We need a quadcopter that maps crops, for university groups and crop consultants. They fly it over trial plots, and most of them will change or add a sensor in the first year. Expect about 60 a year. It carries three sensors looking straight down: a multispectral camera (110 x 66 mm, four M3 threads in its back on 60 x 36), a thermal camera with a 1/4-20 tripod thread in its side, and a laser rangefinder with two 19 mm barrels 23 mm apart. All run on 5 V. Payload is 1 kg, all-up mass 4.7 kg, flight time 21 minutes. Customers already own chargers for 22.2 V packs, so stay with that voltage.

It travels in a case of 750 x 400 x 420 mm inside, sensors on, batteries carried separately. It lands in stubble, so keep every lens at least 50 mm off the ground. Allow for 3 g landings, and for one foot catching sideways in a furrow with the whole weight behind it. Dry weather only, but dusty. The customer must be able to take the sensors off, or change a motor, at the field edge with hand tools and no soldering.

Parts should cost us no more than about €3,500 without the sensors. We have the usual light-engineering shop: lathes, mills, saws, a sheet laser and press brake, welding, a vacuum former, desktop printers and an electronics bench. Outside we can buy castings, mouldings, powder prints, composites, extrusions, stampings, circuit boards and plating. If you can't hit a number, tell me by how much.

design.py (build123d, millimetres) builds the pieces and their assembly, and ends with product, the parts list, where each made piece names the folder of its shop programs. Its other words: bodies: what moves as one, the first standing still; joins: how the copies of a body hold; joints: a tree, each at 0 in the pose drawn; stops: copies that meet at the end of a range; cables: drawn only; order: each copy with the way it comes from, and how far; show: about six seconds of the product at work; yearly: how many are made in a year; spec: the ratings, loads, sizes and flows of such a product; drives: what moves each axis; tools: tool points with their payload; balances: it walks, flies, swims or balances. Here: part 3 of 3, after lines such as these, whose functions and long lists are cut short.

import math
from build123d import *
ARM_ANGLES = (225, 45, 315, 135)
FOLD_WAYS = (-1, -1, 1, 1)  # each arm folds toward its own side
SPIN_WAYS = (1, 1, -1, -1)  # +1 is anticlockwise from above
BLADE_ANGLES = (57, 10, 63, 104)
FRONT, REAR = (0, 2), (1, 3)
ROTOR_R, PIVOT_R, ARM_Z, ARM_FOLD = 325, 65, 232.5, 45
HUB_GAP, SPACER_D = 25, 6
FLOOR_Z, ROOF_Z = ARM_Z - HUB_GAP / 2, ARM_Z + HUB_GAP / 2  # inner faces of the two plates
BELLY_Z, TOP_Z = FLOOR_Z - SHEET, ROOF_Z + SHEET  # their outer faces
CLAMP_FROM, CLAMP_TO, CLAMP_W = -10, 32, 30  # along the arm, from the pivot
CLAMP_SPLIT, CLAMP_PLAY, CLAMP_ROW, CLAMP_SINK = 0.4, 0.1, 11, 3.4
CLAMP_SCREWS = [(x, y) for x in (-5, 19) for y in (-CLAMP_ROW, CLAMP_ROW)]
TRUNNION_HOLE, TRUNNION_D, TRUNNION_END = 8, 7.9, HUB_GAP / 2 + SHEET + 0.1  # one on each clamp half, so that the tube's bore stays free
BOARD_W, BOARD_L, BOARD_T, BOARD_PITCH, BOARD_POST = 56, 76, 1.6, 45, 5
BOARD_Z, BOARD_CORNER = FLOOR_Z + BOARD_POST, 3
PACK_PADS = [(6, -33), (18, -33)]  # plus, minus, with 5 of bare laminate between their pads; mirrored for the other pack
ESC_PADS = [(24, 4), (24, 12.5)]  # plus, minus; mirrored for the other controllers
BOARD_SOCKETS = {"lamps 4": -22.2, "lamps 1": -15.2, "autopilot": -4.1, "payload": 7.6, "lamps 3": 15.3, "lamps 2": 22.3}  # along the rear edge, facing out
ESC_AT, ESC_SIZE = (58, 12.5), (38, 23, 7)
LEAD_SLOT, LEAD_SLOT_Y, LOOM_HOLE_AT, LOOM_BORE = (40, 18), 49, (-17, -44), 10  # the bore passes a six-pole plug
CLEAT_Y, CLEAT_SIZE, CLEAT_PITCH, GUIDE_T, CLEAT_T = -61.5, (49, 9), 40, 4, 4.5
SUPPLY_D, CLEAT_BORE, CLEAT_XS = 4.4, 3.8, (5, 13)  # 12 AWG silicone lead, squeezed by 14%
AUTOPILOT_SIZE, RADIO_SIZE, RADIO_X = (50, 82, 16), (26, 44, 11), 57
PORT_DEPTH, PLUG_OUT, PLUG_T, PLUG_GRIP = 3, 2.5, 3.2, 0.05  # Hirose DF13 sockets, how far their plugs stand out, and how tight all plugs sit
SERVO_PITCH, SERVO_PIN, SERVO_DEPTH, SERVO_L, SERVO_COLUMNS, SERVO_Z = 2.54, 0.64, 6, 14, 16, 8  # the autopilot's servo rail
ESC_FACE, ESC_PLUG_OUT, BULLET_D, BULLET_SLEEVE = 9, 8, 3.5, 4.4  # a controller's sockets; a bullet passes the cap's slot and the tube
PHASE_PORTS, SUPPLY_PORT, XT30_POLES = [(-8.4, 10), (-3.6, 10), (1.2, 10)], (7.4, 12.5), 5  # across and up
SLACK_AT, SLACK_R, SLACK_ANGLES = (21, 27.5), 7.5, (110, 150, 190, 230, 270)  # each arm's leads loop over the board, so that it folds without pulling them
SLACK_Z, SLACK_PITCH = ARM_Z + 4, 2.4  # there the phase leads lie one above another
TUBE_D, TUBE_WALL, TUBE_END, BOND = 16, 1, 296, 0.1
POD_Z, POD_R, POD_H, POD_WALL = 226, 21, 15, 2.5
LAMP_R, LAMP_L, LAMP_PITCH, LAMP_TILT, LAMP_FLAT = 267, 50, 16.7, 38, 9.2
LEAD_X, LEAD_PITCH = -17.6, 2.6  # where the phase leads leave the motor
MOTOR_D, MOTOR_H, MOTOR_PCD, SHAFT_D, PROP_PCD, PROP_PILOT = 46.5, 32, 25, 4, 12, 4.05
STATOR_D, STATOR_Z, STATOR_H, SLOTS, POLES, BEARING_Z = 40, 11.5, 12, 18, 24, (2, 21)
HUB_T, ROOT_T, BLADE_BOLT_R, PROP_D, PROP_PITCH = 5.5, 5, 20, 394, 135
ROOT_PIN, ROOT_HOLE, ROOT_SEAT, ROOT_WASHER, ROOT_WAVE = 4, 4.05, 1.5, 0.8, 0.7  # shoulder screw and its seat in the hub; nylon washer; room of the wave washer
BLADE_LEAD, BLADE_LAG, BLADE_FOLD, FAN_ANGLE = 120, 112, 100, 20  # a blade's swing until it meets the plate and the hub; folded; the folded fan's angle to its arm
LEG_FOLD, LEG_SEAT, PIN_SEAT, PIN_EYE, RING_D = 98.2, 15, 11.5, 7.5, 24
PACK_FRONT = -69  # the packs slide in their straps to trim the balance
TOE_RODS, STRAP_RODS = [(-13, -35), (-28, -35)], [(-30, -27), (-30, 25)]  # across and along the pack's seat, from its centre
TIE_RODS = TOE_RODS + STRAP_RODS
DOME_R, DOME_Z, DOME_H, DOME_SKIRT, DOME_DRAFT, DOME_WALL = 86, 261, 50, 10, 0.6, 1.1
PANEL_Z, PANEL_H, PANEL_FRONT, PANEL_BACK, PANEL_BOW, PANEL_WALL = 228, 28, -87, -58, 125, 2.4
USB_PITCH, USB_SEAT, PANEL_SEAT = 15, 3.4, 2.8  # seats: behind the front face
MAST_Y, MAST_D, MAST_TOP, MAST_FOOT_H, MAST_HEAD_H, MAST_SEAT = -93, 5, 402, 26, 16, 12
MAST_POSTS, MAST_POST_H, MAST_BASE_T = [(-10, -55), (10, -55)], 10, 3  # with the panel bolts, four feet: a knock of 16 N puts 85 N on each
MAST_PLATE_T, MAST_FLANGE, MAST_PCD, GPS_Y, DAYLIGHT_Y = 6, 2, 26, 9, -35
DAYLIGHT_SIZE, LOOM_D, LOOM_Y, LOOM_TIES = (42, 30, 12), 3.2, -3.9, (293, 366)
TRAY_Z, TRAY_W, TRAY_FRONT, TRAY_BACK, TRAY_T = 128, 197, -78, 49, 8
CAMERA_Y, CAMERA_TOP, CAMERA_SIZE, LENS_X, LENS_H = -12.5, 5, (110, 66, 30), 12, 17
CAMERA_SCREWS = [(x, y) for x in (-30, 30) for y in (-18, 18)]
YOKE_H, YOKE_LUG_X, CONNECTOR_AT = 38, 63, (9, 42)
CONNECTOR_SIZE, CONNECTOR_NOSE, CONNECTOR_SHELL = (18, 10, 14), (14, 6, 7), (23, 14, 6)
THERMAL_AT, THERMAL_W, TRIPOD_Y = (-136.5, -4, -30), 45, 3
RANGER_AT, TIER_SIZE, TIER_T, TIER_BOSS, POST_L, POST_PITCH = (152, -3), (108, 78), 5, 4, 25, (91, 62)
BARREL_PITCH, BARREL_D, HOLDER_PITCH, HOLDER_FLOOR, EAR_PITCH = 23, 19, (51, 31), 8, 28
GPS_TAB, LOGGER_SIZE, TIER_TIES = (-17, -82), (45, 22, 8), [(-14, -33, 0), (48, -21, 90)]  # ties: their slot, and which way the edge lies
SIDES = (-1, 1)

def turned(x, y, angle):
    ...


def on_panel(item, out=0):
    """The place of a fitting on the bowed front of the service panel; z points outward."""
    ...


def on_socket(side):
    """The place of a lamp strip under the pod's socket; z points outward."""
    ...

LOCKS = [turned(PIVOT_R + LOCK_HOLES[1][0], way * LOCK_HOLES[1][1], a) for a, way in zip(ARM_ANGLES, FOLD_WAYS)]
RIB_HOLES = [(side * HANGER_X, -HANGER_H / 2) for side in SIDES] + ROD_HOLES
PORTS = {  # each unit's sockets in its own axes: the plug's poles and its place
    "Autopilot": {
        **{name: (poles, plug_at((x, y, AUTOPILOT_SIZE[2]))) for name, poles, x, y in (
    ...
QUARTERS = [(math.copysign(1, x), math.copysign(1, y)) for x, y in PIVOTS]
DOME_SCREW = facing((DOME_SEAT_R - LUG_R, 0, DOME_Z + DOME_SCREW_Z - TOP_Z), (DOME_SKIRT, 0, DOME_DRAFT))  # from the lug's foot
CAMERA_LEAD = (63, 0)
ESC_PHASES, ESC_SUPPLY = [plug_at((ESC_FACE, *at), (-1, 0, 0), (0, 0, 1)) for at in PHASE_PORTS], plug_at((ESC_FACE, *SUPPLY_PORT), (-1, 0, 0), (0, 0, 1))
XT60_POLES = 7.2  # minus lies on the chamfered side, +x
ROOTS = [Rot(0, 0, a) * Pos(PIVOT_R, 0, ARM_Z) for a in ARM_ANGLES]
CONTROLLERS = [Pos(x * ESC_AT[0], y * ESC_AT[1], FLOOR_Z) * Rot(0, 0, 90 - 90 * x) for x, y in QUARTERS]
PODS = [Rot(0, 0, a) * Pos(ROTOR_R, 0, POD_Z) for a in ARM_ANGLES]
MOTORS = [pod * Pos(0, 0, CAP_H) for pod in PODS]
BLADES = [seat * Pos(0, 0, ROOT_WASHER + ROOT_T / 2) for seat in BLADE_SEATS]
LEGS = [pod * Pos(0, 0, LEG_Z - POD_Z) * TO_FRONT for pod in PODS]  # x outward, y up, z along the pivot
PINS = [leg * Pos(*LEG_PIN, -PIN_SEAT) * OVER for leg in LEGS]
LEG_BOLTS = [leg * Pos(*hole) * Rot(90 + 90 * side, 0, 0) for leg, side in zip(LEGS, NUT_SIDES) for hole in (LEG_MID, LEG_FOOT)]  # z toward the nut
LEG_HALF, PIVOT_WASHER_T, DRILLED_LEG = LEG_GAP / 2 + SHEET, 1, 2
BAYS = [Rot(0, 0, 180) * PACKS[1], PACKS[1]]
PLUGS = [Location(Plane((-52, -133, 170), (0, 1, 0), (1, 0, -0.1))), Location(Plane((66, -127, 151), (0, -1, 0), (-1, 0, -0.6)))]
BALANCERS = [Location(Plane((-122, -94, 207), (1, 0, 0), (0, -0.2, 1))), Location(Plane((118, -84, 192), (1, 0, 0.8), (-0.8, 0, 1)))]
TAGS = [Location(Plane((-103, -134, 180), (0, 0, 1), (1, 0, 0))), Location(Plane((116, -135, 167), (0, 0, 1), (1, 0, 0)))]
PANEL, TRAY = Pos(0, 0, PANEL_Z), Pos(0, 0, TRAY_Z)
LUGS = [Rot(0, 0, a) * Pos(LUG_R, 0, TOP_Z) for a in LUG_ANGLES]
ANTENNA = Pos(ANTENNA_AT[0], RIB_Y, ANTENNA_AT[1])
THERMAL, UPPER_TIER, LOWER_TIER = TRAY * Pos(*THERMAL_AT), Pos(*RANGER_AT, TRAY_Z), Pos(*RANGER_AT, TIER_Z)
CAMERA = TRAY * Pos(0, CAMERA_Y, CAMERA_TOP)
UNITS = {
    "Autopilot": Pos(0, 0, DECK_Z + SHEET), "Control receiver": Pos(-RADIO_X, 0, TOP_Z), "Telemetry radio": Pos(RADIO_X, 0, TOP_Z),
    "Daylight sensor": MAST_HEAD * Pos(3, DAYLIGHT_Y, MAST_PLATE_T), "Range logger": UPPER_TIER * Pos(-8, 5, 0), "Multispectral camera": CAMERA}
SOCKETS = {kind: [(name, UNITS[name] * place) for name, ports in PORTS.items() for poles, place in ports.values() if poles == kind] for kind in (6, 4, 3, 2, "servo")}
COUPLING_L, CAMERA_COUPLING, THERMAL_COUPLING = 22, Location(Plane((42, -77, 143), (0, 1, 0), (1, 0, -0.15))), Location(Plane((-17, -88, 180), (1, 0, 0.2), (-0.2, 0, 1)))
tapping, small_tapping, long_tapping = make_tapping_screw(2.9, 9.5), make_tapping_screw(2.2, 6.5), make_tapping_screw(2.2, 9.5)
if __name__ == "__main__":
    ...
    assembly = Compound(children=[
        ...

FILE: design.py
        *[LOWER_TIER * Pos(0, side * EAR_PITCH / 2, TIER_T + HOLDER_FLOOR + 3) * tapping for side in SIDES],  # Rangefinder screw
    ])


# ---------------------------------------------------------------- product
X, Y, Z = [1, 0, 0], [0, 1, 0], [0, 0, 1]
BELOW, AHEAD = [0, 0, -1], [0, -1, 0]
ARMS = range(4)
LOCK_PULL, PIN_PULL = 35, 32  # until an arm's pin and a leg's pin are out
COLOURS = {k: ("Black", "White", n) for n, k in enumerate(FRONT)} | {k: ("Red", "Red", n) for n, k in enumerate(REAR)}


def copies(name, count=1, k=0):
    """The k-th set of count copies."""
    return [f"{name}-{k * count + n + 1}" for n in range(count)]


def point(place, *at):
    return list((place * Pos(*at)).position)


def way(place, *along):
    return list(((place * Pos(*along)).position - place.position).normalized())


def put(names, side=None, travel=40):
    step = {"put": [names] if isinstance(names, str) else names}
    return step | {"from": side, "travel": travel} if side else step


def thread(start, end, d=3, pitch=0.5, male=False):
    return {"male": male, "d": d, "pitch": pitch, "from": list(start), "to": list(end)}


def made(folder, material, finish, **more):
    return {"folder": folder, "material": material, "finish": finish, **more}


def unit(name, material, finish, grams, **more):
    return {"bought": name, "material": material, "finish": finish, "grams": grams, **more}


pod_of = lambda k: f"{COLOURS[k][0]} pod-{COLOURS[k][2] + 1}"
cap_of = lambda k: f"{COLOURS[k][0]} motor cap-{COLOURS[k][2] + 1}"
strips_of = lambda k: copies(f"{COLOURS[k][1]} lamp strip", 2, COLOURS[k][2])
blades_of = lambda k: copies("Anticlockwise propeller blade" if SPIN_WAYS[k] > 0 else "Clockwise propeller blade", 3, k % 2)
plates_of = lambda k: copies("Drilled leg plate", 2) if k == DRILLED_LEG else copies("Leg plate", 2, k - (k > DRILLED_LEG))
rods_of = lambda k: copies("Tie rod", len(TIE_RODS), k)
each = lambda k, *names: [f"{name}-{k + 1}" for name in names]
stator_of = lambda k: each(k, "Motor base", "Motor stator", "Motor windings") + copies("Motor bearing", 2, k)
bell_of = lambda k: each(k, "Motor bell", "Motor flux ring", "Motor magnets", "Motor shaft", "Motor circlip")

PLUG_NAMES = {6: "Signal plug", 4: "Four-pole plug", 3: "Three-pole plug", 2: "Two-pole plug", "servo": "Servo plug"}
PLUGGED = [(f"{PLUG_NAMES[kind]}-{n}", name, place) for kind, sockets in SOCKETS.items() for n, (name, place) in enumerate(sockets, 1)]

ALLOY, HARD_ALLOY = "aluminium 6061-T6", "aluminium 7075-T6"
CARBON, BLACK, RED, GREEN, WHITE, YELLOW = "#333438 plastic", "#232326 plastic", "#c22d3a plastic", "#35b04e plastic", "white plastic", "#e8b52a plastic"
MOTOR = "brushless outrunner motor 4012, 400 KV, 22.2 V, 26 A, shaft 4"
REDEDGE = "five-band multispectral camera RedEdge, 5 V 4 W"
TAU = "thermal camera core 640 x 512 with recorder, 5 V 2.5 W"
DETENT = "detent pin 3 x 23 with ring, 3.4 over the ball, stainless"
LOCK_DETENT = "detent pin 4 x 29 with ring, 4.4 over the ball, stainless"
SMA = dict(d=6.35, pitch=0.706)  # 1/4-36 UNS
TRIPOD = dict(d=6.35, pitch=1.27)  # 1/4-20 UNC
PIVOT_THREAD = thread((0, 0, -TRUNNION_END), (0, 0, -TUBE_D / 2), 4, 0.7)
# Screws are A2-70. Those without a nylon nut are locked: by medium threadlocker in metal, by a nylon patch in inserts
STANDARD = {
    "ISO7380 M3x5": ["Board screw"],
    "ISO7380 M3x6": ["Lower post screw"],
    "ISO7380 M3x8": ["Lower spacer screw", "Upper spacer screw", "Hanger screw", "Dome screw", "Upper post screw"],
    "ISO7380 M3x14": ["Camera screw"],
    "ISO7380 M3x16": ["Post screw", "Cleat screw"],
    "ISO7380 M3x18": ["Leg screw"],
    "ISO7380 M3x20": ["Propeller screw"],
    "ISO7380 M4x10": ["Arm pivot bolt", "Mast screw"],  # the pivot bolts' tips clock the tube and its plug, and stop short of the bore
    "ISO4762 M2x6": ["USB screw"],
    "ISO4762 M3x8": ["Rib screw"],
    "ISO4762 M3x10": ["Motor screw"],
    "ISO4762 M3x16": ["Clamp screw", "Rail screw"],
    "ISO4762 M3x18": ["Bracket bolt"],
    "ISO4762 M3x20": ["Cap screw", "Tier bolt"],
    "ISO4762 M3x35": ["Leg pivot bolt"],
    "ISO4762 M3x40": ["Panel bolt"],
    "ISO10511 M3": ["Board nut", "Cleat nut", "Leg nut", "Leg pivot nut", "Panel nut"],
    "ISO2338 2x8": ["Mast dowel"],
    "ISO2338 2x20": ["Pod dowel"],
    "TAPPING 2.2x6.5": ["Mast plate screw"],
    "TAPPING 2.2x9.5": ["Holder screw"],
    "TAPPING 2.9x9.5": ["Lug screw", "Frame screw", "Cradle screw", "Rangefinder screw"],
    "INSERT M3x6": ["Cap insert", "Dome insert", "Rail insert", "Yoke insert", "Tier insert"],
}

pieces = {
    "Lower plate": made("lower_plate", HARD_ALLOY, "black anodised"),
    "Upper plate": made("upper_plate", HARD_ALLOY, "black anodised"),
    "Autopilot deck": made("autopilot_deck", HARD_ALLOY, "black anodised"),
    "Rib": made("rib", HARD_ALLOY, "black anodised"),
    "Leg plate": made("leg_plate", HARD_ALLOY, "#4b4b4e anodised"),
    "Drilled leg plate": made("drilled_leg_plate", HARD_ALLOY, "#4b4b4e anodised"),
    "Mast base": made("mast_base", HARD_ALLOY, "black anodised"),
    "Mast rod": made("mast_rod", HARD_ALLOY, "black anodised"),
    "Arm tube": made("arm_tube", HARD_ALLOY, "black anodised"),
    "Tube plug": made("tube_plug", ALLOY, "aluminium"),
    "Lower clamp": made("lower_clamp", ALLOY, "black anodised", threads=[PIVOT_THREAD, *(thread((x, y, -CLAMP_SPLIT / 2), (x, y, -HUB_GAP / 2)) for x, y in CLAMP_SCREWS)]),
    "Upper clamp": made("upper_clamp", ALLOY, "black anodised", threads=[PIVOT_THREAD]),
    "Propeller hub": made("propeller_hub", HARD_ALLOY, "aluminium"),
    "Propeller plate": made("propeller_plate", HARD_ALLOY, "aluminium"),
    "Hanger": made("hanger", ALLOY, "aluminium"),
    "Tie rod": made("tie_rod", ALLOY, "aluminium"),
    "Rail": made("rail", ALLOY, "black anodised"),
    "Mast foot": made("mast_foot", ALLOY, "grey anodised"),
    "Mast head": made("mast_head", ALLOY, "black anodised"),
    "Leg spacer": made("leg_spacer", "acetal (POM)", BLACK),
    "Foot": made("foot", "acetal (POM)", BLACK),
    "Black pod": made("motor_pod", "PA12", BLACK),
    "Red pod": made("motor_pod", "PA12", RED),
    "Black motor cap": made("motor_cap", "PA12", "#3c3c40 plastic"),
    "Red motor cap": made("motor_cap", "PA12", RED),
    "Battery tray": made("battery_tray", "PA12", BLACK),
    "Dome lug": made("dome_lug", "PA12", BLACK),

    "Lead guide": made("lead_guide", "PA12", BLACK),
    "Lead cleat": made("lead_cleat", "PA12", BLACK),
    "Dome": made("dome", "ASA", CARBON),
    "Service panel": made("service_panel", "PETG", GREEN),
    "Mast plate": made("mast_plate", "PETG", GREEN),
    "Yoke": made("yoke", "PETG", GREEN),
    "Camera tray": made("camera_tray", "PETG", GREEN),
    "Inner frame": made("inner_frame", "PETG", GREEN),
    "Camera cradle": made("camera_cradle", "PETG", GREEN),
    "Thermal bracket": made("thermal_bracket", "PETG", "#e4e0c8 plastic"),
    "Upper tier": made("upper_tier", "PETG", "#238a48 plastic"),
    "Lower tier": made("lower_tier", "PETG", "#238a48 plastic"),
    "Rangefinder holder": made("ranger_holder", "PETG", GREEN),
    "Power board": made("power_board", "FR4", "black"),
    "Motor base": unit(MOTOR, "aluminium", "aluminium", 18, threads=[thread((*turned(MOTOR_PCD / 2, 0, a), 0), (*turned(MOTOR_PCD / 2, 0, a), 5)) for a in range(0, 360, 90)]),
    "Motor stator": unit(MOTOR, "electrical steel", "steel", 40),
    "Motor windings": unit(MOTOR, "copper", "copper", 34),
    "Motor bearing": unit(MOTOR, "bearing steel", "steel", 1.7),
    "Motor bell": unit(MOTOR, "aluminium", "aluminium", 13, threads=[thread((side * PROP_PCD / 2, 0, MOTOR_H), (side * PROP_PCD / 2, 0, MOTOR_H - 6)) for side in SIDES]),
    "Motor flux ring": unit(MOTOR, "steel", "black paint", 15),
    "Motor magnets": unit(MOTOR, "neodymium", "nickel", 20),
    "Motor shaft": unit(MOTOR, "hardened steel", "steel", 3.6),
    "Motor circlip": unit(MOTOR, "spring steel", "blackened steel", 0.1),
    "Anticlockwise propeller blade": unit("carbon folding propeller blade 15.5 x 5.3, anticlockwise", "carbon fibre", BLACK, 14),
    "Clockwise propeller blade": unit("carbon folding propeller blade 15.5 x 5.3, clockwise", "carbon fibre", BLACK, 14),
    "Root screw": unit("shoulder screw 4 x 10, M3 x 4, class 12.9", "alloy steel", "blackened steel", 1.7, threads=[thread((0, 0, 0), (0, 0, ROOT_SEAT - HUB_T), male=True)]),
    "Root washer": {"bought": "NYLON M4", "finish": BLACK},
    "Root wave washer": unit("wave spring washer, one wave, 9 x 4.2 x 0.2, free height 1.1, 17 N", "spring steel", "steel", 0.08, flexible=True),
    "Motor bush": unit("headed compression limiter M3 x 4, knurled, outside 4.5", "brass", "brass", 0.45),
    "Pack diode": unit("power MOSFET 60 V, 1.2 milliohm, 5 x 6 package", "silicon in epoxy", BLACK, 0.1),
    "Speed controller": unit("sensorless brushless speed controller 40 A, 6S, current limit set to 25 A", "circuit board in shrink sleeve", BLACK, 30),
    "White lamp strip": unit("LED strip 8 x 50, three white lamps, 12 V 0.25 W, self-adhesive", "flexible circuit", "#d5d8ff plastic", 0.6),
    "Red lamp strip": unit("LED strip 8 x 50, three red lamps, 12 V 0.25 W, self-adhesive", "flexible circuit", "#f0b890 plastic", 0.6),
    "Lamp sleeve": unit("clear heat-shrink sleeve 25, 88 long", "polyolefin", "clear", 2.8, flexible=True),
    "Leg pin": unit(DETENT, "stainless steel 304", "stainless steel", 2.4),
    "Pull ring": unit(DETENT, "stainless steel 304", "stainless steel", 1.3),
    "Arm lock pin": unit(LOCK_DETENT, "stainless steel 304", "stainless steel", 4.2),
    "Arm lock ring": unit(LOCK_DETENT, "stainless steel 304", "stainless steel", 1),
    "Arm pivot washer": unit("large or penny washer ISO7093 M4, 12 x 1", "stainless steel 304", "stainless steel", 0.77),
    "Panel washer": unit("large or penny washer ISO7093 M3, 9 x 0.8", "stainless steel 304", "stainless steel", 0.35),
    "Hub spacer": unit("aluminium round spacer M3 x 25, threaded, outside 6", "aluminium", "black anodised", 1.5, threads=[thread((0, 0, 0), (0, 0, HUB_GAP))]),
    "Mast spacer": unit("aluminium round spacer M3 x 10, plain, outside 6", "aluminium", "black anodised", 0.55),
    "Mast post": unit("aluminium round spacer M3 x 10, threaded, outside 6", "aluminium", "black anodised", 0.61, threads=[thread((0, 0, 0), (0, 0, MAST_POST_H))]),
    "Panel sleeve": unit("aluminium round spacer M3 x 15, plain, outside 6", "aluminium", "black anodised", 0.82),
    "Board post": unit("male-female hexagon standoff M3 x 5 + 6, 5.5 across flats, brass", "brass", "brass", 1.23, threads=[
        thread((0, 0, -0.75), (0, 0, -6), male=True), thread((0, 0, BOARD_POST), (0, 0, 1.5))]),
    "Loom grommet": unit("rubber grommet for a 14 mm hole, bore 10, 2 mm panel", "rubber", "black rubber", 1.1),
    "Tier post": unit("aluminium round standoff M3 x 25, male-female, outside 7", "aluminium", "grey anodised", 2.5, threads=[thread((0, 0, 0), (0, 0, -5.5), male=True), thread((0, 0, POST_L), (0, 0, POST_L - 9))]),
    "Rail grommet": unit("payload rail damping ring for 8 mm rails, neck 12 x 2", "rubber EPDM", "black rubber", 1),
    "Damper": unit("silicone damping bellows 13 x 10 for 7 mm holes, 40 Shore A, 0.43 N/mm", "silicone", "#3a6fd0 rubber", 0.7),
    "Battery": unit("lithium polymer battery pack 6S, 22.2 V, 6500 mAh, 10 C", "pouch cells in shrink wrap", "#a9a59a plastic", 840),
    "Pack pad": unit("self-adhesive anti-slip pad 44 x 24 x 1", "silicone", "black rubber", 1.2),
    "Strap": unit("battery strap 20 x 300, rubberised webbing", "fabric", "black fabric", 3.5, flexible=True),
    "Buckle": unit("ladder-lock buckle for 20 mm webbing", "PA6", BLACK, 3),
    "Pack plug": unit("XT60 plug, female, 60 A", "PA6", YELLOW, 3.5),
    "Supply plug": unit("XT60 plug, male, 60 A", "PA6", YELLOW, 3.5),
    "Balance plug": unit("JST-XH plug, 7 poles", "PA6", WHITE, 0.6),
    **{PLUG_NAMES[poles]: unit(f"keyed crimp plug Hirose DF13, {poles} poles, 1 A", "PA6", WHITE, 0.03 * poles) for poles in (6, 4, 3, 2)},
    "Servo plug": unit("servo plug, 3 poles, 2.54 pitch, 3 A", "PA6", BLACK, 0.35),
    "Phase plug": unit("gold bullet plug 3.5 mm with slit spring contact, 40 A, in shrink sleeve", "brass", BLACK, 0.7),
    "Controller plug": unit("XT30 plug, female, 30 A", "PA6", YELLOW, 1),
    "Camera lead plug": unit("JST-RCY plug and socket, 3 A", "PA6", "#e5321f plastic", 0.7),
    "Thermal lead plug": unit("USB mini-B plug and line socket", "PVC", WHITE, 2),
    "Loom tie": unit("cable tie 2.5 x 100, nylon, 80 N", "PA6", BLACK, 0.12, flexible=True),
    "Lead tag": unit("cable flag tag 14 x 20", "PET", WHITE, 0.2, flexible=True),
    "Cable tie": unit("cable tie 2.5 x 100, nylon, 80 N", "PA6", WHITE, 0.2, flexible=True),
    "Autopilot": unit("autopilot Pixhawk with motion sensors and barometer, 5 V 2 W", "cased board", BLACK, 38),
    "Telemetry radio": unit("telemetry radio 915 MHz, 5 V 0.5 W", "cased board", BLACK, 16),
    "Control receiver": unit("radio control receiver 2.4 GHz with built-in aerials, 5 V 0.5 W", "cased board", BLACK, 15),
    "Satellite receiver": unit("GNSS receiver with compass, 5 V 0.3 W", "cased board", BLACK, 30),
    "Daylight sensor": unit("downwelling light sensor, 5 V 0.3 W", "cased board", RED, 18),
    "Antenna socket": unit("SMA bulkhead socket", "brass", "brass", 3, threads=[thread((0, 0, 0), (0, 0, 11), male=True, **SMA)]),
    "Antenna nut": unit("SMA panel nut 1/4-36", "brass", "brass", 0.4, threads=[thread((0, 0, 0), (0, 0, 2), **SMA)]),
    "Antenna": unit("whip antenna 915 MHz, SMA, with elbow", "sheathed wire", BLACK, 10, threads=[thread((0, 0, 0), (0, 8, 0), **SMA)]),
    "Arming button": unit("panel push button 7 mm, momentary, 0.5 A", "nickel-plated brass", "chrome", 2.5, threads=[thread((0, 0, 0), (0, 0, -8), 7, 0.75, True)]),
    "Button nut": unit("panel nut M7 x 0.75", "brass", "nickel", 0.5, threads=[thread((0, 0, 0), (0, 0, 2), 7, 0.75)]),
    "Buzzer": unit("piezo buzzer 12 x 5, 5 V", "PBT", BLACK, 1),
    "Status lamp": {"bought": "LED 3", "finish": WHITE},
    "USB socket": unit("panel socket USB micro-B, two M2", "steel and PVC", "steel", 3, threads=[thread((side * USB_PITCH / 2, 0, 0), (side * USB_PITCH / 2, 0, -3), 2, 0.4) for side in SIDES]),
    "Payload connector": unit("keyed panel socket, 10 poles, 3 A, metal shell", "steel and PBT", "chrome", 4),
    "Payload plug": unit("keyed angle plug, 10 poles, 3 A, metal shell", "steel and PBT", "chrome", 4),
    "Multispectral camera": unit(REDEDGE, "ABS", "#b01e2c plastic", 146, threads=[thread((x, y, 0), (x, y, -8)) for x, y in CAMERA_SCREWS]),
    "Camera lens": unit(REDEDGE, "glass", "#101012 plastic", 0.5),
    "Camera case fastener": unit(REDEDGE, "steel", "blackened steel", 0.25),
    "Camera GPS": unit("GPS module with patch aerial, 5 V 0.2 W", "board and ceramic", "#d9d4d0 plastic", 16),
    "Thermal camera": unit(TAU, "magnesium", "black paint", 85, threads=[thread((THERMAL_W / 2, TRIPOD_Y, 0), (THERMAL_W / 2 - 7, TRIPOD_Y, 0), **TRIPOD)]),
    "Thermal recorder": unit(TAU, "aluminium", "aluminium", 45),
    "Recorder plug": unit(TAU, "PVC", WHITE, 2),  # of the lead that is sold with it
    "Tripod screw": unit("camera thumb screw 1/4-20 UNC x 19", "stainless steel 304", "blackened steel", 9, threads=[thread((0, 0, 0), (0, 0, -19), male=True, **TRIPOD)]),
    "Rangefinder": unit("laser rangefinder 40 m, 5 V 0.7 W", "ABS", BLACK, 22),
    "Range logger": unit("data logger module with card slot, 5 V 0.3 W", "cased board", BLACK, 12),
    **{name: {"bought": size} | ({} if size.startswith("INSERT") else {"finish": "stainless steel"}) for size, names in STANDARD.items() for name in names},
}

FULL_THRUST = 29  # newtons a rotor at 6500 rpm, 0.59 N m and 25 A; it hovers on 12 N at 4200 rpm and 0.25 N m
# To pack up, two blades of each rotor are folded beside the third, and the fan is turned inward, away from the next arm's
PARKED = [(a + 180 + fold * FAN_ANGLE - blade) % 360 for a, fold, blade in zip(ARM_ANGLES, FOLD_WAYS, BLADE_ANGLES)]
fan_of = lambda k: {f"blade {3 * k + 2}": -BLADE_FOLD, f"blade {3 * k + 3}": BLADE_FOLD}
bodies, joins, joints, stops, drives, benches = {"frame": ["Lower plate-1"]}, [], [], [], [], []
for k in ARMS:
    n, root, leg, fold = k + 1, ROOTS[k], LEGS[k], FOLD_WAYS[k] * ARM_FOLD
    arm, rotor = f"arm {n}", f"rotor {n}"
    inward, across, back = way(root, -1, 0, 0), way(leg, 0, 0, 1), way(leg, 0, 0, -1)
    plates = plates_of(k)
    bodies[arm] = [
        *each(k, "Arm tube", "Tube plug", "Lower clamp", "Upper clamp", "Pod dowel", "Lamp sleeve", "Leg pivot bolt", "Leg pivot nut"),
        pod_of(k), cap_of(k), *strips_of(k), *stator_of(k),
        *copies("Clamp screw", 4, k), *copies("Cap insert", 3, k), *copies("Cap screw", 3, k), *copies("Motor bush", 4, k), *copies("Motor screw", 4, k),
        *copies("Arm pivot washer", 2, k), *copies("Arm pivot bolt", 2, k)]
    bodies[rotor] = [
        *bell_of(k), *each(k, "Propeller hub", "Propeller plate"), *copies("Propeller screw", 2, k),
        *copies("Root screw", 3, k), *copies("Root washer", 3, k), *copies("Root wave washer", 3, k)]
    bodies[f"leg {n}"] = [*plates, *each(k, "Leg spacer", "Foot"), *copies("Leg screw", 2, k), *copies("Leg nut", 2, k)]
    bodies[f"leg pin {n}"] = each(k, "Leg pin", "Pull ring")
    bodies[f"arm lock {n}"] = each(k, "Arm lock pin", "Arm lock ring")
    joins += [
        [pod_of(k), f"Arm tube-{n}", "glue"], [f"Tube plug-{n}", f"Arm tube-{n}", "glue"], [f"Pod dowel-{n}", pod_of(k), "glue"],
        [f"Lamp sleeve-{n}", pod_of(k), "crimp"],  # shrunk on with hot air
        *([strip_name, pod_of(k), "glue"] for strip_name in strips_of(k)),
        *([name, cap_of(k), "press"] for name in copies("Cap insert", 3, k) + copies("Motor bush", 4, k))]  # knurled and melted in

    # Ring pins lock each arm both spread and folded, and each leg both down and folded.
    joints += [
        {"name": f"arm fold {n}", "type": "hinge", "on": "frame", "moves": arm, "at": point(root, 0, 0, 0), "axis": Z, "range": sorted([0, fold]),
         "after": {f"arm lock {n}": LOCK_PULL, rotor: PARKED[k], **fan_of(k)}, "holds_by": [f"Arm lock pin-{n}", f"Upper clamp-{n}"]},
        {"name": f"arm lock {n}", "type": "slide", "on": "frame", "moves": f"arm lock {n}", "at": [*LOCKS[k], TOP_Z], "axis": Z, "range": [0, LOCK_PULL], "comes_out": True},
        {"name": rotor, "type": "hinge", "on": arm, "moves": rotor, "at": point(MOTORS[k], 0, 0, MOTOR_H / 2), "axis": Z},
        {"name": f"leg pin {n}", "type": "slide", "on": arm, "moves": f"leg pin {n}", "at": point(PINS[k], 0, 0, 0), "axis": back, "range": [0, PIN_PULL], "comes_out": True},
        {"name": f"leg fold {n}", "type": "hinge", "on": arm, "moves": f"leg {n}", "at": point(leg, 0, 0, 0), "axis": back, "range": [0, LEG_FOLD], "after": {f"leg pin {n}": PIN_PULL}, "lifted": True, "holds_by": [f"Leg pin-{n}", plates[0]]}]
    stops += [
        {"joint": f"arm fold {n}", "at": 0, "between": [f"Lower clamp-{n}", f"Hub spacer-{n}"]},
        {"joint": f"arm fold {n}", "at": fold, "between": [f"Lower clamp-{n}", f"Hub spacer-{n + 4}"]},
        {"joint": f"leg fold {n}", "at": 0, "between": [plates[0], pod_of(k)]},
        {"joint": f"leg fold {n}", "at": LEG_FOLD, "between": [f"Foot-{n}", f"Arm tube-{n}"]}]
    drives.append({"joint": rotor, "by": [f"Motor stator-{n}", f"Motor magnets-{n}"], "rated": 0.45, "peak": 0.6, "speed": 6500 * 6, "brake": False})
    for m, name in enumerate(blades_of(k), 3 * k + 1):
        blade, lead_end, lag_end = f"blade {m}", SPIN_WAYS[k] * BLADE_LEAD, -SPIN_WAYS[k] * BLADE_LAG
        bodies[blade] = [name]
        joints.append({"name": blade, "type": "hinge", "on": rotor, "moves": blade, "at": point(BLADES[m - 1], 0, 0, 0), "axis": Z,
                       "range": sorted([lead_end, lag_end]), "holds_by": [f"Root wave washer-{m}", name]})
        stops += [{"joint": blade, "at": lead_end, "between": [name, f"Propeller plate-{n}"]}, {"joint": blade, "at": lag_end, "between": [name, f"Propeller hub-{n}"]}]

    nut_side = way(LEG_BOLTS[2 * k], 0, 0, 1)
    benches += [
        {"group": f"motor {n}", "steps": [
            put(cap_of(k)), put(copies("Cap insert", 3, k) + copies("Motor bush", 4, k), BELOW), put(stator_of(k) + bell_of(k), Z), put(copies("Motor screw", 4, k), BELOW)]},
        {"group": f"leg {n}", "steps": [
            put(plates[0]), put(each(k, "Leg spacer", "Foot"), across), put(plates[1], across),
            put(copies("Leg screw", 2, k), [-v for v in nut_side]), put(copies("Leg nut", 2, k), nut_side)]},
        {"group": arm, "steps": [
            put(pod_of(k)), *(put(name, way(PODS[k] * on_socket(side), 0, 0, 1)) for name, side in zip(strips_of(k), SIDES)),
            put(f"Arm tube-{n}", inward, 150), put(f"Pod dowel-{n}", Z), put(f"Lamp sleeve-{n}", inward, 260), put(f"Tube plug-{n}", inward, 50),
            put(f"Lower clamp-{n}", BELOW), put(f"Upper clamp-{n}", Z), put(copies("Clamp screw", 4, k), Z),
            put(f"@motor {n}", Z), put(copies("Cap screw", 3, k), BELOW, 50),
            put(f"@leg {n}", BELOW), put(f"Leg pivot nut-{n}", across), put(f"Leg pivot bolt-{n}", back, 50), put(bodies[f"leg pin {n}"], back)]},
        {"group": f"propeller {n}", "steps": [
            put(f"Propeller hub-{n}"), put(copies("Root washer", 3, k), Z), put(blades_of(k), Z), put(copies("Root wave washer", 3, k), Z),
            put(f"Propeller plate-{n}", Z), put(copies("Root screw", 3, k), Z)]}]

joins += [
    *([name, "Lower plate-1", "glue"] for name in copies("Speed controller", 4)),  # these and the cased units below sit on foam tape
    ["Autopilot-1", "Autopilot deck-1", "glue"], ["Telemetry radio-1", "Upper plate-1", "glue"], ["Control receiver-1", "Upper plate-1", "glue"],
    ["Satellite receiver-1", "Mast plate-1", "glue"], ["Daylight sensor-1", "Mast plate-1", "glue"],
    ["Camera GPS-1", "Camera tray-1", "glue"], ["Range logger-1", "Upper tier-1", "glue"],
    ["Payload connector-1", "Yoke-1", "glue"], ["Buzzer-1", "Service panel-1", "glue"], ["Status lamp-1", "Service panel-1", "glue"],  # epoxy from here on
    ["Mast rod-1", "Mast foot-1", "glue"], ["Mast rod-1", "Mast head-1", "glue"],
    ["Mast dowel-2", "Mast foot-1", "glue"], ["Mast dowel-3", "Mast head-1", "glue"], ["Mast dowel-1", "Mast base-1", "press"],
    *([name, "Upper tier-1", "tie"] for name in copies("Cable tie", 2)),
    *([name, f"Battery tray-{k + 1}", "glue"] for k in (0, 1) for name in copies("Pack pad", 2, k)),
    *([name, plate, "snap"] for name in copies("Damper", 4) for plate in ("Upper plate-1", "Autopilot deck-1")),
    ["Loom grommet-1", "Upper plate-1", "snap"],
    *([name, f"Rib-{k + 1}", "snap"] for k in (0, 1) for name in copies("Rail grommet", 2, k)),
    *([f"Rail-{n}", f"Rail grommet-{m}", "press"] for n, m in ((1, 1), (2, 2), (2, 3), (1, 4))),  # the rubber is drawn stretched on the rail
    *([name, held, "tie"] for k in (0, 1) for name in copies("Strap", 2, k) for held in each(k, "Battery", "Battery tray") + rods_of(k)[len(TOE_RODS):]),  # buckled
    *([*each(k, "Strap", "Buckle"), "sew"] for k in range(4)),
    *([*each(k, "Pack plug", "Supply plug"), "press"] for k in (0, 1)),  # all plugs hold by their sprung contacts and pull out by hand
    *([name, f"Speed controller-{k + 1}", "press"] for k in ARMS for name in copies("Phase plug", 3, k) + each(k, "Controller plug")),
    *([plug_name, f"{name}-1", "press"] for plug_name, name, _ in PLUGGED), ["Payload plug-1", "Payload connector-1", "press"],
    *([name, "Mast rod-1", "tie"] for name in copies("Loom tie", 2)),
    *([*each(k, "Dome insert", "Dome lug"), "press"] for k in range(3)),  # all inserts are knurled and melted in
    *([name, "Yoke-1", "press"] for name in copies("Rail insert", 2) + copies("Yoke insert", 4)),
    *([name, "Lower tier-1", "press"] for name in copies("Tier insert", 4)),
    *([name, "Power board-1", "glue"] for name in copies("Pack diode", 4))]  # soldered

panel_way = lambda item, sense=1: way(on_panel(item), 0, 0, sense)
plug_in = lambda *units: [put(plug_name, way(place, 0, 0, 1), 8) for plug_name, name, place in PLUGGED if name in units]
benches += [
    {"group": "board", "steps": [put("Power board-1"), put(copies("Pack diode", 4), BELOW), put(copies("Board post", 4), BELOW), put(copies("Board nut", 4), Z)]},
    {"group": "top deck", "steps": [
        put("Upper plate-1"), put("Loom grommet-1", Z), put(copies("Dome lug", 3), Z), put(copies("Lug screw", 3), BELOW),
        put(copies("Mast post", 2), Z), put(copies("Lower post screw", 2), BELOW),
        *(put(f"Dome insert-{k + 1}", way(place * DOME_SCREW, 0, 0, 1)) for k, place in enumerate(LUGS)),
        put(copies("Damper", 4), Z), put("Autopilot deck-1", Z), put(["Autopilot-1", "Telemetry radio-1", "Control receiver-1"], Z)]},
    {"group": "panel", "steps": [
        put("Service panel-1"), put(copies("Panel sleeve", 2), Z), put("Buzzer-1", Z), put("Status lamp-1", panel_way("lamp", -1)),
        {"put": ["USB socket-1"], "path": [[3.4 * v for v in panel_way("usb", -1)], [0, 0, 40]]}, put(copies("USB screw", 2), panel_way("usb")),
        put("Button nut-1", Z), put("Arming button-1", panel_way("button"))]},
    {"group": "mast", "steps": [
        put("Mast head-1"), put("Mast plate-1", Z), put(copies("Mast plate screw", 3), BELOW), put(["Satellite receiver-1", "Daylight sensor-1"], Z),
        put("Mast rod-1", BELOW), put("Mast foot-1", BELOW), put(["Mast dowel-2", "Mast dowel-3"], AHEAD, 12),
        put("Mast base-1", BELOW), put("Mast dowel-1", BELOW), put("Mast screw-1", BELOW)]},
    *({"group": f"bay {k + 1}", "steps": [
        put(f"Battery tray-{k + 1}"), put(copies("Pack pad", 2, k), way(place, 1, 0, 0)), put(rods_of(k)[len(TOE_RODS):], Y, 70)]} for k, place in enumerate(BAYS)),
    {"group": "rangefinder", "steps": [
        put("Lower tier-1"), put(copies("Tier insert", 4), Z), put("Rangefinder holder-1", Z), put(copies("Holder screw", 4), BELOW),
        put("Rangefinder-1", Z, 60), put(copies("Rangefinder screw", 2), Z), put(copies("Tier post", 4), Z),
        put("Upper tier-1", Z), put(copies("Post screw", 4), Z), put("Range logger-1", Z), *plug_in("Range logger"),
        {"put": copies("Cable tie", 2), "in_place": "tied"}]},
    {"group": "yoke", "steps": [
        put("Yoke-1"), put(copies("Yoke insert", 4), BELOW), put("Payload connector-1", AHEAD),
        *(put(f"Rail insert-{k + 1}", [side, 0, 0]) for k, side in enumerate(SIDES))]},
    {"group": "thermal camera", "steps": [
        put("Thermal bracket-1"), put(["Thermal camera-1", "Thermal recorder-1", "Recorder plug-1"], [-1, 0, 0]), put("Tripod screw-1", X)]},
    {"group": "payload", "steps": [
        put("Camera tray-1"), put("Inner frame-1", Z), put(copies("Frame screw", 4), Z), put("Camera cradle-1", Z), put(copies("Cradle screw", 4), Z),
        put(["Multispectral camera-1", *copies("Camera lens", 5), *copies("Camera case fastener", 4)], BELOW), put(copies("Camera screw", 4), Z), *plug_in("Multispectral camera"),
        put("Camera GPS-1", Z), put("@yoke", Z), put("@thermal camera", BELOW), put(copies("Bracket bolt", 2), BELOW, 80),
        put("@rangefinder", BELOW), put(copies("Tier bolt", 2), BELOW, 80)]}]

order = [
    *benches,
    put("Lower plate-1"), put("@board", Z), put(copies("Board screw", 4), BELOW),  # its twelve heavy leads are soldered on the bench, and all end in plugs
    put("Lead guide-1", BELOW), put("Lead cleat-1", BELOW), put(copies("Cleat screw", 2), BELOW), put(copies("Cleat nut", 2), Z),
    put(copies("Hanger", 2), BELOW), put(copies("Hanger screw", 4), Z), put(copies("Speed controller", 4), Z),
    put(copies("Hub spacer", 8), Z), put(copies("Lower spacer screw", 8), BELOW),
    *(put(f"@arm {k + 1}", Z) for k in ARMS),
    *(put(copies("Phase plug", 3, k) + each(k, "Controller plug"), way(place, -1, 0, 0), 8) for k, place in enumerate(CONTROLLERS)),
    put("@top deck", Z), put(copies("Upper spacer screw", 8), Z),
    *(put(copies(name, 8)[n::2], side, 20) for n, side in enumerate((BELOW, Z)) for name in ("Arm pivot washer", "Arm pivot bolt")),
    *(put(bodies[f"arm lock {k + 1}"], Z) for k in ARMS),
    put("Rib-1", BELOW, 90), put("@bay 1", Y, 100), put("@bay 2", Y, 100), put([name for k in (0, 1) for name in rods_of(k)[:len(TOE_RODS)]], Y, 70),
    put(copies("Rib screw", len(RIB_HOLES)), AHEAD, 12), put("Rib-2", BELOW, 90), put(copies("Rib screw", len(RIB_HOLES), 1), Y, 12),
    put(copies("Rail grommet", 2), AHEAD), put(copies("Rail grommet", 2, 1), Y),
    put("Antenna socket-1", AHEAD, 15), put("Antenna nut-1", Y),
    put("@panel", AHEAD), put(copies("Mast spacer", 2), Z), put("@mast", Z), put(copies("Upper post screw", 2), Z, 20),
    {"put": copies("Panel washer", 2), "path": [[0, 0, -4], [0, -40, 0]]}, put(copies("Panel bolt", 2), BELOW, 50), put(copies("Panel nut", 2), Z, 20),
    *plug_in("Autopilot", "Control receiver", "Telemetry radio", "Daylight sensor"), {"put": copies("Loom tie", 2), "in_place": "tied"},
    {"put": ["Dome-1"], "path": [[0, 0, 30], [0, 200, 0]]},
    *(put(f"Dome screw-{k + 1}", way(place * DOME_SCREW, 0, 0, 1)) for k, place in enumerate(LUGS)),
    put("@payload", BELOW, 80), put(copies("Rail", 2), AHEAD, 190),
    *(put(f"Rail screw-{k + 1}", [side, 0, 0]) for k, side in enumerate(SIDES)), put("Payload plug-1", AHEAD, 10), put("Antenna-1", Y),
    *(put(f"Battery-{k + 1}", way(place, 1, 0, 0), 60) for k, place in enumerate(BAYS)),
    {"put": copies("Strap", 4), "in_place": "tied"}, *(put(copies("Buckle", 2, k), way(place, 0, 0, -1), 20) for k, place in enumerate(BAYS)),
    put(copies("Supply plug", 2) + copies("Balance plug", 2) + copies("Lead tag", 2) + ["Camera lead plug-1", "Thermal lead plug-1"], AHEAD),
    *(put(f"@propeller {k + 1}", Z) for k in ARMS), put(copies("Propeller screw", 8), Z),
    *(put(f"Pack plug-{k + 1}", way(place, 0, 0, -1), 15) for k, place in enumerate(PLUGS))]

# Supply rails
#   22.2 V: two packs in parallel, each by XT60, 12 AWG and its own 60 A of fuse (two of 30 A) and ideal diode (two MOSFETs and their controller), then the shunt; 27 A in hover, 100 A at peak
#   Each pack so gives 50 A at peak, under its fuses' and its plug's 60 A and its own 65 A. Both must be equally charged
#   Flight packs have no cut-off of their own: the autopilot reads each pack's volts, ahead of its diode, and the board's amperes; it arms only if the packs match within 0.2 V, returns at 21 V and lands at 20 V
#   Each regulator has a 3 A fuse, and the board is varnished after its leads are soldered
#   5 V avionics, 2 A: board regulator U1, by a seven-pole DF13 socket; autopilot, and through it radios, satellite receiver and service panel
#   Six of its poles are pinned as the Pixhawk's power port, and wired one to one: 5 V, 5 V, current, voltage, ground, ground; the seventh takes the second pack's voltage to an analogue input
#   5 V payload, 2 A: board regulator U2, by an XH socket, which takes no lamp plug; both cameras, daylight sensor, rangefinder and logger
#   12 V, 1 A: board regulator U3; eight lamp strips, by one two-pole PH socket for each arm: red on pin 1 (12 V, toward +x), black on pin 2
# Each motor: its 40 A controller, three 16 AWG leads through the arm, each ending in a bullet that passes cap and tube; no brake, no encoder
# The controllers limit it to 25 A and the autopilot scales the throttle to 22.2 V, so charged packs (25.2 V) give 6500 rpm too
# Each controller: two 16 AWG leads from the board to its XT30, one signal lead to the autopilot's MAIN output of its rotor's number
# Payload: one ten-pole plug (supply 2, trigger 2, daylight sensor 6); with it pulled and the rails drawn, the payload is free
# Arming button: the autopilot's safety input, which cuts all four controllers; pulling both XT60 plugs isolates everything
cables = []


def lead(d, colour, *stations):
    """A cable through stations (point, direction[, body]); a bare point is on the frame and takes the direction of its neighbours."""
    stations = [(s, None) if isinstance(s[0], (int, float)) else s for s in stations]
    spots = [Vector(*s[0]) for s in stations]
    runs = [(b - a).normalized() for a, b in zip(spots, spots[1:])]
    ways = [Vector(*s[1]) if s[1] else runs[max(n - 1, 0)] + runs[min(n, len(runs) - 1)] for n, s in enumerate(stations)]
    cables.append({"d": d, "finish": f"{colour} plastic", "through": [[(*s, "frame")[2], list(s[0]), list(w.normalized())] for s, w in zip(stations, ways)]})


BOARD_TOP = BOARD_Z + BOARD_T
ESC_TOP, UNDER_ROOF = FLOOR_Z + ESC_SIZE[2], ROOF_Z - 3


def socket(name, shift=0, sense=1):
    """A lead's end in one of the board's sockets; sense 1 leaves it and -1 arrives."""
    return (BOARD_SOCKETS[name] + shift, BOARD_L / 2 - 2, BOARD_TOP + 2.2), (0, sense, 0)


def port(name, which, sense=-1, shift=0):
    """A lead's end in one of a unit's plugs."""
    poles, place = PORTS[name][which]
    place = UNITS[name] * place
    return point(place, shift, 0, SERVO_L - SERVO_DEPTH if poles == "servo" else PLUG_OUT), way(place, 0, 0, sense)


for k, (sx, sy) in enumerate(QUARTERS):
    on = lambda place, at, along: (point(place, *at), way(place, *along), f"arm {k + 1}")
    axis, inward, first, second = ARM_Z - POD_Z, (-1, 0, 0), PODS[k] * on_socket(1), PODS[k] * on_socket(-1)
    in_plug = lambda plug, shift=0: (point(CONTROLLERS[k] * plug, shift, 0, ESC_PLUG_OUT), (sx, 0, 0))
    mirrored = lambda x, y, z: Vector(sx * x, sy * y, z)
    slack = lambda z: [(mirrored(*SLACK_AT, z) + mirrored(*turned(SLACK_R, 0, a), 0), mirrored(*turned(0, 1, a), 0)) for a in SLACK_ANGLES]
    for n, (y, z), colour in zip((-1, 0, 1), ((-3.6, -1.2), (-3.6, 1.2), (3.6, 1.2)), ("black", "red", "blue")):
        bullet = in_plug(ESC_PHASES[n + 1])
        lead(2.2, colour,
             on(MOTORS[k], (LEAD_X, n * LEAD_PITCH, STATOR_Z - 2), BELOW), on(PODS[k], (LEAD_X, n * LEAD_PITCH, axis + 12), BELOW),
             on(PODS[k], (LEAD_X - 11, n * LEAD_PITCH, axis + 1), inward), on(PODS[k], (-70, y, axis + z), inward), on(ROOTS[k], (CLAMP_TO, y, z), inward),
             on(ROOTS[k], (CLAMP_FROM, 0, 1.5 + n * SLACK_PITCH), inward), *slack(SLACK_Z + n * SLACK_PITCH), bullet)
    for side, colour in zip(SIDES, ("red", "black")):
        y, end = 0.55 * side, LAMP_L / 2
        lead(1, colour,
             on(first, (end, y, 0.6), X), on(first, (end + 5, y, 0.6), X), on(first, (end + 9, y, -3.4), BELOW), on(first, (end + 5, y, -7.4), inward),
             on(PODS[k], (-70, 3.6 + y, axis - 1.2), inward), on(ROOTS[k], (CLAMP_TO, 3.6 + y, -1.2), inward), on(ROOTS[k], (CLAMP_FROM, 3, 3 + y), inward),
             *([*slack(242 + y)[:3], (sx * 21 - y, 4, 241)] if sy < 0 else [((sx * 28, 35.5, 241 + y), (-sx, 0.1, 0.1))]),
             ((BOARD_SOCKETS[f"lamps {k + 1}"] - y, BOARD_L / 2 + 3, 240), Y), ((BOARD_SOCKETS[f"lamps {k + 1}"] - y, BOARD_L / 2 + 9, 234.5), BELOW), socket(f"lamps {k + 1}", -side, -1))
        lead(1, colour, on(first, (-end, y, 0.6), inward), on(PODS[k], (LAMP_R - ROTOR_R - end - 7 + y, 0, axis - LAMP_FLAT - 0.7), AHEAD), on(second, (-end, -y, 0.6), X))
    for (x, y), colour, side in zip(ESC_PADS, ("red", "black"), SIDES):
        lead(3, colour, ((sx * x, sy * y, BOARD_TOP), Z), ((sx * (x + 11), sy * (y + 2), UNDER_ROOF - 3), (sx, 0, 0)), in_plug(ESC_SUPPLY, side * XT30_POLES / 2))
    servo = port("Autopilot", f"motor {k + 1}")
    x = servo[0][0]
    lead(1.6, "white", ((sx * 50, sy * 4, ESC_TOP), (-sx, 0, 1.5)), ((sx * 28, sy * 2, UNDER_ROOF), (-sx, 0, 0)), ((x, 20, UNDER_ROOF), Y), ((x, 49, UNDER_ROOF), Y), ((x, 61, 254), Z), servo)

# Packs to plugs, plugs to board
pole = lambda k, side, z, sense=1: (point(PLUGS[k], side * XT60_POLES / 2, 0, z), way(PLUGS[k], 0, 0, sense))
lead(4.4, "red", ((-154, PACK_FRONT, 183), AHEAD), (-144, -106, 180), (point(TAGS[0], 0, 0, -8), X), (point(TAGS[0], 0, 0, 8), X), pole(0, -1, -9))
lead(4.4, "black", ((-132, PACK_FRONT, 212), (-0.4, -1, -0.4)), (-131, -104, 188), ((-103, -128, 175), X), pole(0, 1, -9))
lead(4.4, "red", ((132, PACK_FRONT, 212), (0.4, -1, -0.3)), (144, -108, 185), (point(TAGS[1], 0, 0, 8), (-1, 0, 0)), (point(TAGS[1], 0, 0, -8), (-1, 0, 0)), pole(1, -1, -9))
lead(4.4, "black", ((154, PACK_FRONT, 183), (0.2, -1, -0.2)), (158, -106, 170), (139, -136, 157), (108, -139, 157), pole(1, 1, -9))
for (x, y), groove, colour, side in zip(PACK_PADS, CLEAT_XS, ("red", "black"), SIDES):
    down = lambda sx: [((sx * x, y, BOARD_TOP + 2.4), (0, -1, 0.4)), *(((sx * groove, CLEAT_Y + end * CLEAT_SIZE[1] / 2, BELLY_Z - GUIDE_T), AHEAD) for end in (1, -1))]
    lead(SUPPLY_D, colour, *down(-1), (-groove - 4, -112 + 3 * side, 183), pole(0, side, 16, -1))
    lead(SUPPLY_D, colour, *down(1), (groove + 7, -102, 186), ((23, -121 - 3 * side, 152), (0.3, -0.3, -1)), pole(1, side, 16, -1))
for n in range(-3, 4):
    for balancer, (x, z) in zip(BALANCERS, ((-114, 179), (126, 172))):
        lead(1.4, "red" if n == -3 else "black", ((x + 1.6 * n, PACK_FRONT, z + 1.6 * n), AHEAD), (point(balancer, 2.5 * n, 0, 0), way(balancer, 0, 0, 1)))

# Avionics: each of these is one sheath with all its cores
lead(2.4, "red", socket("autopilot"), ((4, 58, 245), (0.2, 0.3, 1)), ((9, 58, 275), Z), ((9, 38, 292), AHEAD), port("Autopilot", "power"))
lead(1.2, "yellow", socket("autopilot"), ((4, 58, 245), (0.2, 0.3, 1)), ((9, 58, 275), Z), ((9, 38, 292), AHEAD), port("Autopilot", "second pack"))  # in the same sheath until it nears its plug
lead(1.6, "black", port("Control receiver", "data", 1), ((-48, 30, 274), Y), ((-30, 60, 268), X), port("Autopilot", "receiver"))
lead(2, "black", port("Telemetry radio", "data", 1), ((32, 8, 291), (-1, 0, 0)), port("Autopilot", "telemetry"))
lead(1.8, "black", ((RADIO_X + RADIO_SIZE[0] / 2, 12, TOP_Z + 5), X), ((90, 11, 238), BELOW), (85, 4, 207), (74, 1, 194), (point(ANTENNA, 0, -9, 0), Y))
to_pilot = lambda x, which, shift=0: [((x, -46, 266), Z), ((x, -45, 279), Z), port("Autopilot", which, shift=shift)]
lead(1.2, "red", (point(PANEL * on_panel("button", 0.8), 3.5, 0, -8), (1, 0.4, 0.3)), (22, -72, 250), (18, -56, 253), *to_pilot(10, "arming", 1))
lead(1.2, "white", (point(PANEL * on_panel("lamp", -PANEL_WALL), 0, 0, -5), panel_way("lamp", -1)), (-19, -66, 251), (-13, -62.5, 252), ((2, -56, 253), Y), *to_pilot(2, "arming", -1))
lead(1.2, "black", (point(PANEL * on_panel("buzzer", -PANEL_SEAT), 0, 4.5, -5), Y), ((-4, -57, 251), Y), *to_pilot(-4, "buzzer"))
lead(1.6, "grey", (point(PANEL * on_panel("usb", -USB_SEAT), 0, 2, -7), (-0.1, 1, 0.8)), (25, -64, 251), *to_pilot(18, "usb"))

# Mast loom: satellite receiver and its compass to the autopilot, daylight sensor to the payload's plug
PLUG_X, PLUG_Z = CONNECTOR_AT[0], TRAY_Z + CONNECTOR_AT[1]
up_mast = lambda x: [
    ((x - 20, -76, DOME_Z - 2), AHEAD), ((x - 20, -86, DOME_Z - 2), AHEAD), (x - 14, -100, 272),
    ((x, MAST_Y + LOOM_Y, LOOM_TIES[0]), (0.2, 0, 1)), ((x + 9, -98, 331), Z), ((x, MAST_Y + LOOM_Y, LOOM_TIES[1]), Z)]
to_payload = lambda y, shift: [
    ((0, y, BELLY_Z), BELOW), ((PLUG_X + shift - 3, -64, 200), AHEAD),
    *(((PLUG_X + shift, TRAY_FRONT - CONNECTOR_SHELL[2] / 2, PLUG_Z + CONNECTOR_SHELL[1] / 2 + up), BELOW) for up in (9, 0))]
backward = lambda stations: [(at, [-v for v in along]) for at, along in reversed(stations)]
gps_lead = (3, MAST_Y + GPS_Y + 22)
to_receiver = [
    ((-25, -48, 275), (0, -0.5, -1)), *up_mast(-LOOM_D / 2)[:2], *up_mast(LOOM_D / 2)[2:],
    (8, -88, 381), (7, -72, 387), ((*gps_lead, MAST_TOP - 1), Z), ((*gps_lead, MAST_TOP + MAST_PLATE_T), Z)]

lead(LOOM_D, "black", port("Autopilot", "satellite", 1), ((-20, -28, 291), AHEAD), *to_receiver)
lead(1.6, "black", port("Autopilot", "compass", 1), ((-18, -31, 286), AHEAD), *to_receiver)  # in the same sleeve up the mast
lead(LOOM_D, "black", *backward(to_payload(-50, -4)), ((*LOOM_HOLE_AT, ROOF_Z), Z), ((-18, -58, DOME_Z - 2), AHEAD), *up_mast(LOOM_D / 2)[:2], *up_mast(-LOOM_D / 2)[2:],
     (-14, -108, 387), ((-33, -124, MAST_TOP + 1), (0, -0.4, 1)), port("Daylight sensor", "data"))

# Payload: supply and trigger to its plug
forward = lambda x, z: [((x, 42, z), AHEAD), ((x / 3, -30, z), AHEAD)]
lead(2.4, "red", socket("payload"), ((8, 49, 235), Z), *forward(8, UNDER_ROOF - 0.5), *to_payload(-46.5, 0))
lead(1.6, "yellow", port("Autopilot", "trigger", 1), ((17, 61, 254), BELOW), *forward(12, UNDER_ROOF), *to_payload(-44, 4))

# From the back of the payload's socket, down through the yoke's window, to the sensors
from_socket = lambda shift, rise=0: [((PLUG_X + shift, TRAY_FRONT + CONNECTOR_SIZE[2], PLUG_Z + rise), Y), ((PLUG_X + shift, -45 + rise, PLUG_Z - 9), BELOW)]
coupled = lambda place, end, shift=0: (point(place, shift, 0, end * COUPLING_L / 2), way(place, 0, 0, 1))
for d, colour, which, shift in ((2.4, "black", "daylight", 2), (1.4, "yellow", "trigger", 5)):
    end = port("Multispectral camera", which)
    y = end[0][1]
    lead(d, colour, ((PLUG_X + shift, TRAY_FRONT + CONNECTOR_SIZE[2], PLUG_Z + 2), Y), (PLUG_X + shift + 4, -36, 166), ((46, y - 2, 153), X),
         ((CAMERA_LEAD[0], y, 136), BELOW), ((CAMERA_LEAD[0] + 6, y, 119), BELOW), end)
for side, colour in zip(SIDES, ("red", "black")):
    lead(1.6, colour, *from_socket(side - 2), ((6 + side, -68, 152), AHEAD), ((15, -85 - side, 148), (1, 0, -0.2)), coupled(CAMERA_COUPLING, -1, 1.25 * side))
    lead(1.6, colour, coupled(CAMERA_COUPLING, 1, 1.25 * side), ((CAMERA_LEAD[0] + 2 - side, -62, 146), (0, 1, 0.3)), ((CAMERA_LEAD[0] - side, -14, 150), Y),
         ((CAMERA_LEAD[0], CAMERA_LEAD[1] + side, 136), BELOW), ((CAMERA_SIZE[0] / 2 + 3.5, CAMERA_LEAD[1] + side, 117), (-1, 0, -1)))
    lead(1.2, "orange" if side < 0 else "brown", *from_socket(3 + 0.7 * side, -2), ((17 + side, -72, 154), AHEAD), ((22 + side, -89, 168), (0.3, 0, 1)), ((31, -90, 177 - side), X),
         (44, -87, 160 - side), (84, -84, 153 - side), (103 + side, -58, 139), (106 + side, -14, 133), port("Range logger", "supply", shift=0.6 * side))
lead(2, "grey", *from_socket(-6), ((0, -66, 156), AHEAD), (-8, -84, 157), coupled(THERMAL_COUPLING, -1))
lead(3, "white", coupled(THERMAL_COUPLING, 1), ((-40, -88, 210), (-1, 0, 0)), (-60, -88, 192), (-68, -84, 168), (-92, -66, 156), (-125, -50, 144), (-152, -36, 152), (point(THERMAL, -25, -14, 40), BELOW))
lead(1.4, "yellow", ((GPS_TAB[0] - 13.5, GPS_TAB[1], 146), (-1, 0, 0)), (-50, -76, 150), (-40, -52, 151), (-8, -24, 149), (point(CAMERA, 0, 0, 0), BELOW))
on_ranger = lambda x, y: (point(LOWER_TIER, x, y, TIER_T + HOLDER_FLOOR + 14), (-1, 0, -1.2))
lead(1.4, "yellow", port("Range logger", "data", 1), (192, -26, 140), ((212, -26, 126), BELOW), (198, -17, 118), (178, -8, 120), on_ranger(11, 0))
lead(1.4, "red", port("Range logger", "ranger supply", 1), (point(UPPER_TIER, 30, 7, 4.5), X), (point(UPPER_TIER, 37, 5, -2.5), BELOW), (point(UPPER_TIER, 30, 4, -9), (-1, 0, 0)), on_ranger(13, 4))

spin = lambda turns: {f"rotor {k + 1}": 360 * turns * SPIN_WAYS[k] for k in ARMS}
each_joint = lambda name, value: {f"{name} {k + 1}": value for k in ARMS}
pins = lambda out: each_joint("arm lock", out * LOCK_PULL) | each_joint("leg pin", out * PIN_PULL)
parked = {f"rotor {k + 1}": 360 * 9 * SPIN_WAYS[k] + PARKED[k] for k in ARMS}
fans = {name: angle for k in ARMS for name, angle in fan_of(k).items()}
show = [
    {"light": True, "seconds": 0.2}, {"move": spin(1), "seconds": 0.6}, {"move": spin(8), "seconds": 2.2, "steady": True}, {"move": parked | pins(1), "seconds": 0.7},
    {"move": fans | each_joint("leg fold", LEG_FOLD / 2), "seconds": 0.8}, {"move": each_joint("leg fold", 0), "seconds": 0.5},
    {"move": {f"arm fold {k + 1}": FOLD_WAYS[k] * ARM_FOLD for k in ARMS}, "seconds": 0.9}, {"move": pins(0), "seconds": 0.4}]

product = {
    "name": "Crop survey quadcopter",
    "yearly": 60,
    "pieces": pieces,
    "bodies": bodies,
    "joins": joins,
    "joints": joints,
    "stops": stops,
    "drives": drives,
    "tools": [{"on": "Camera tray-1", "at": [0, CAMERA_Y, TRAY_Z], "payload_kg": 1}],
    "balances": True,
    "cables": cables,
    "order": order,
    "show": show,
    "spec": {
        "grams": 4700, "volts": 22.2, "watts": 600, "run_hours": 0.35,
        "loads": [
            {"on": "Motor base-1", "newtons": FULL_THRUST, "way": Z},
            {"on": "Camera tray-1", "newtons": 30, "way": BELOW},  # 1 kg of payload at 3 g
            {"on": "Battery tray-1", "newtons": 25, "way": BELOW},  # a pack at 3 g
            {"on": "Battery tray-1", "newtons": 25, "way": AHEAD},  # the same, landing with forward speed
            {"on": "Foot-1", "newtons": 46, "way": way(LEGS[0], 0, 0, 1)},  # one foot catches sideways with the whole weight
            {"on": "Mast plate-1", "newtons": 16, "way": AHEAD}]},  # a knock of 20 g
}
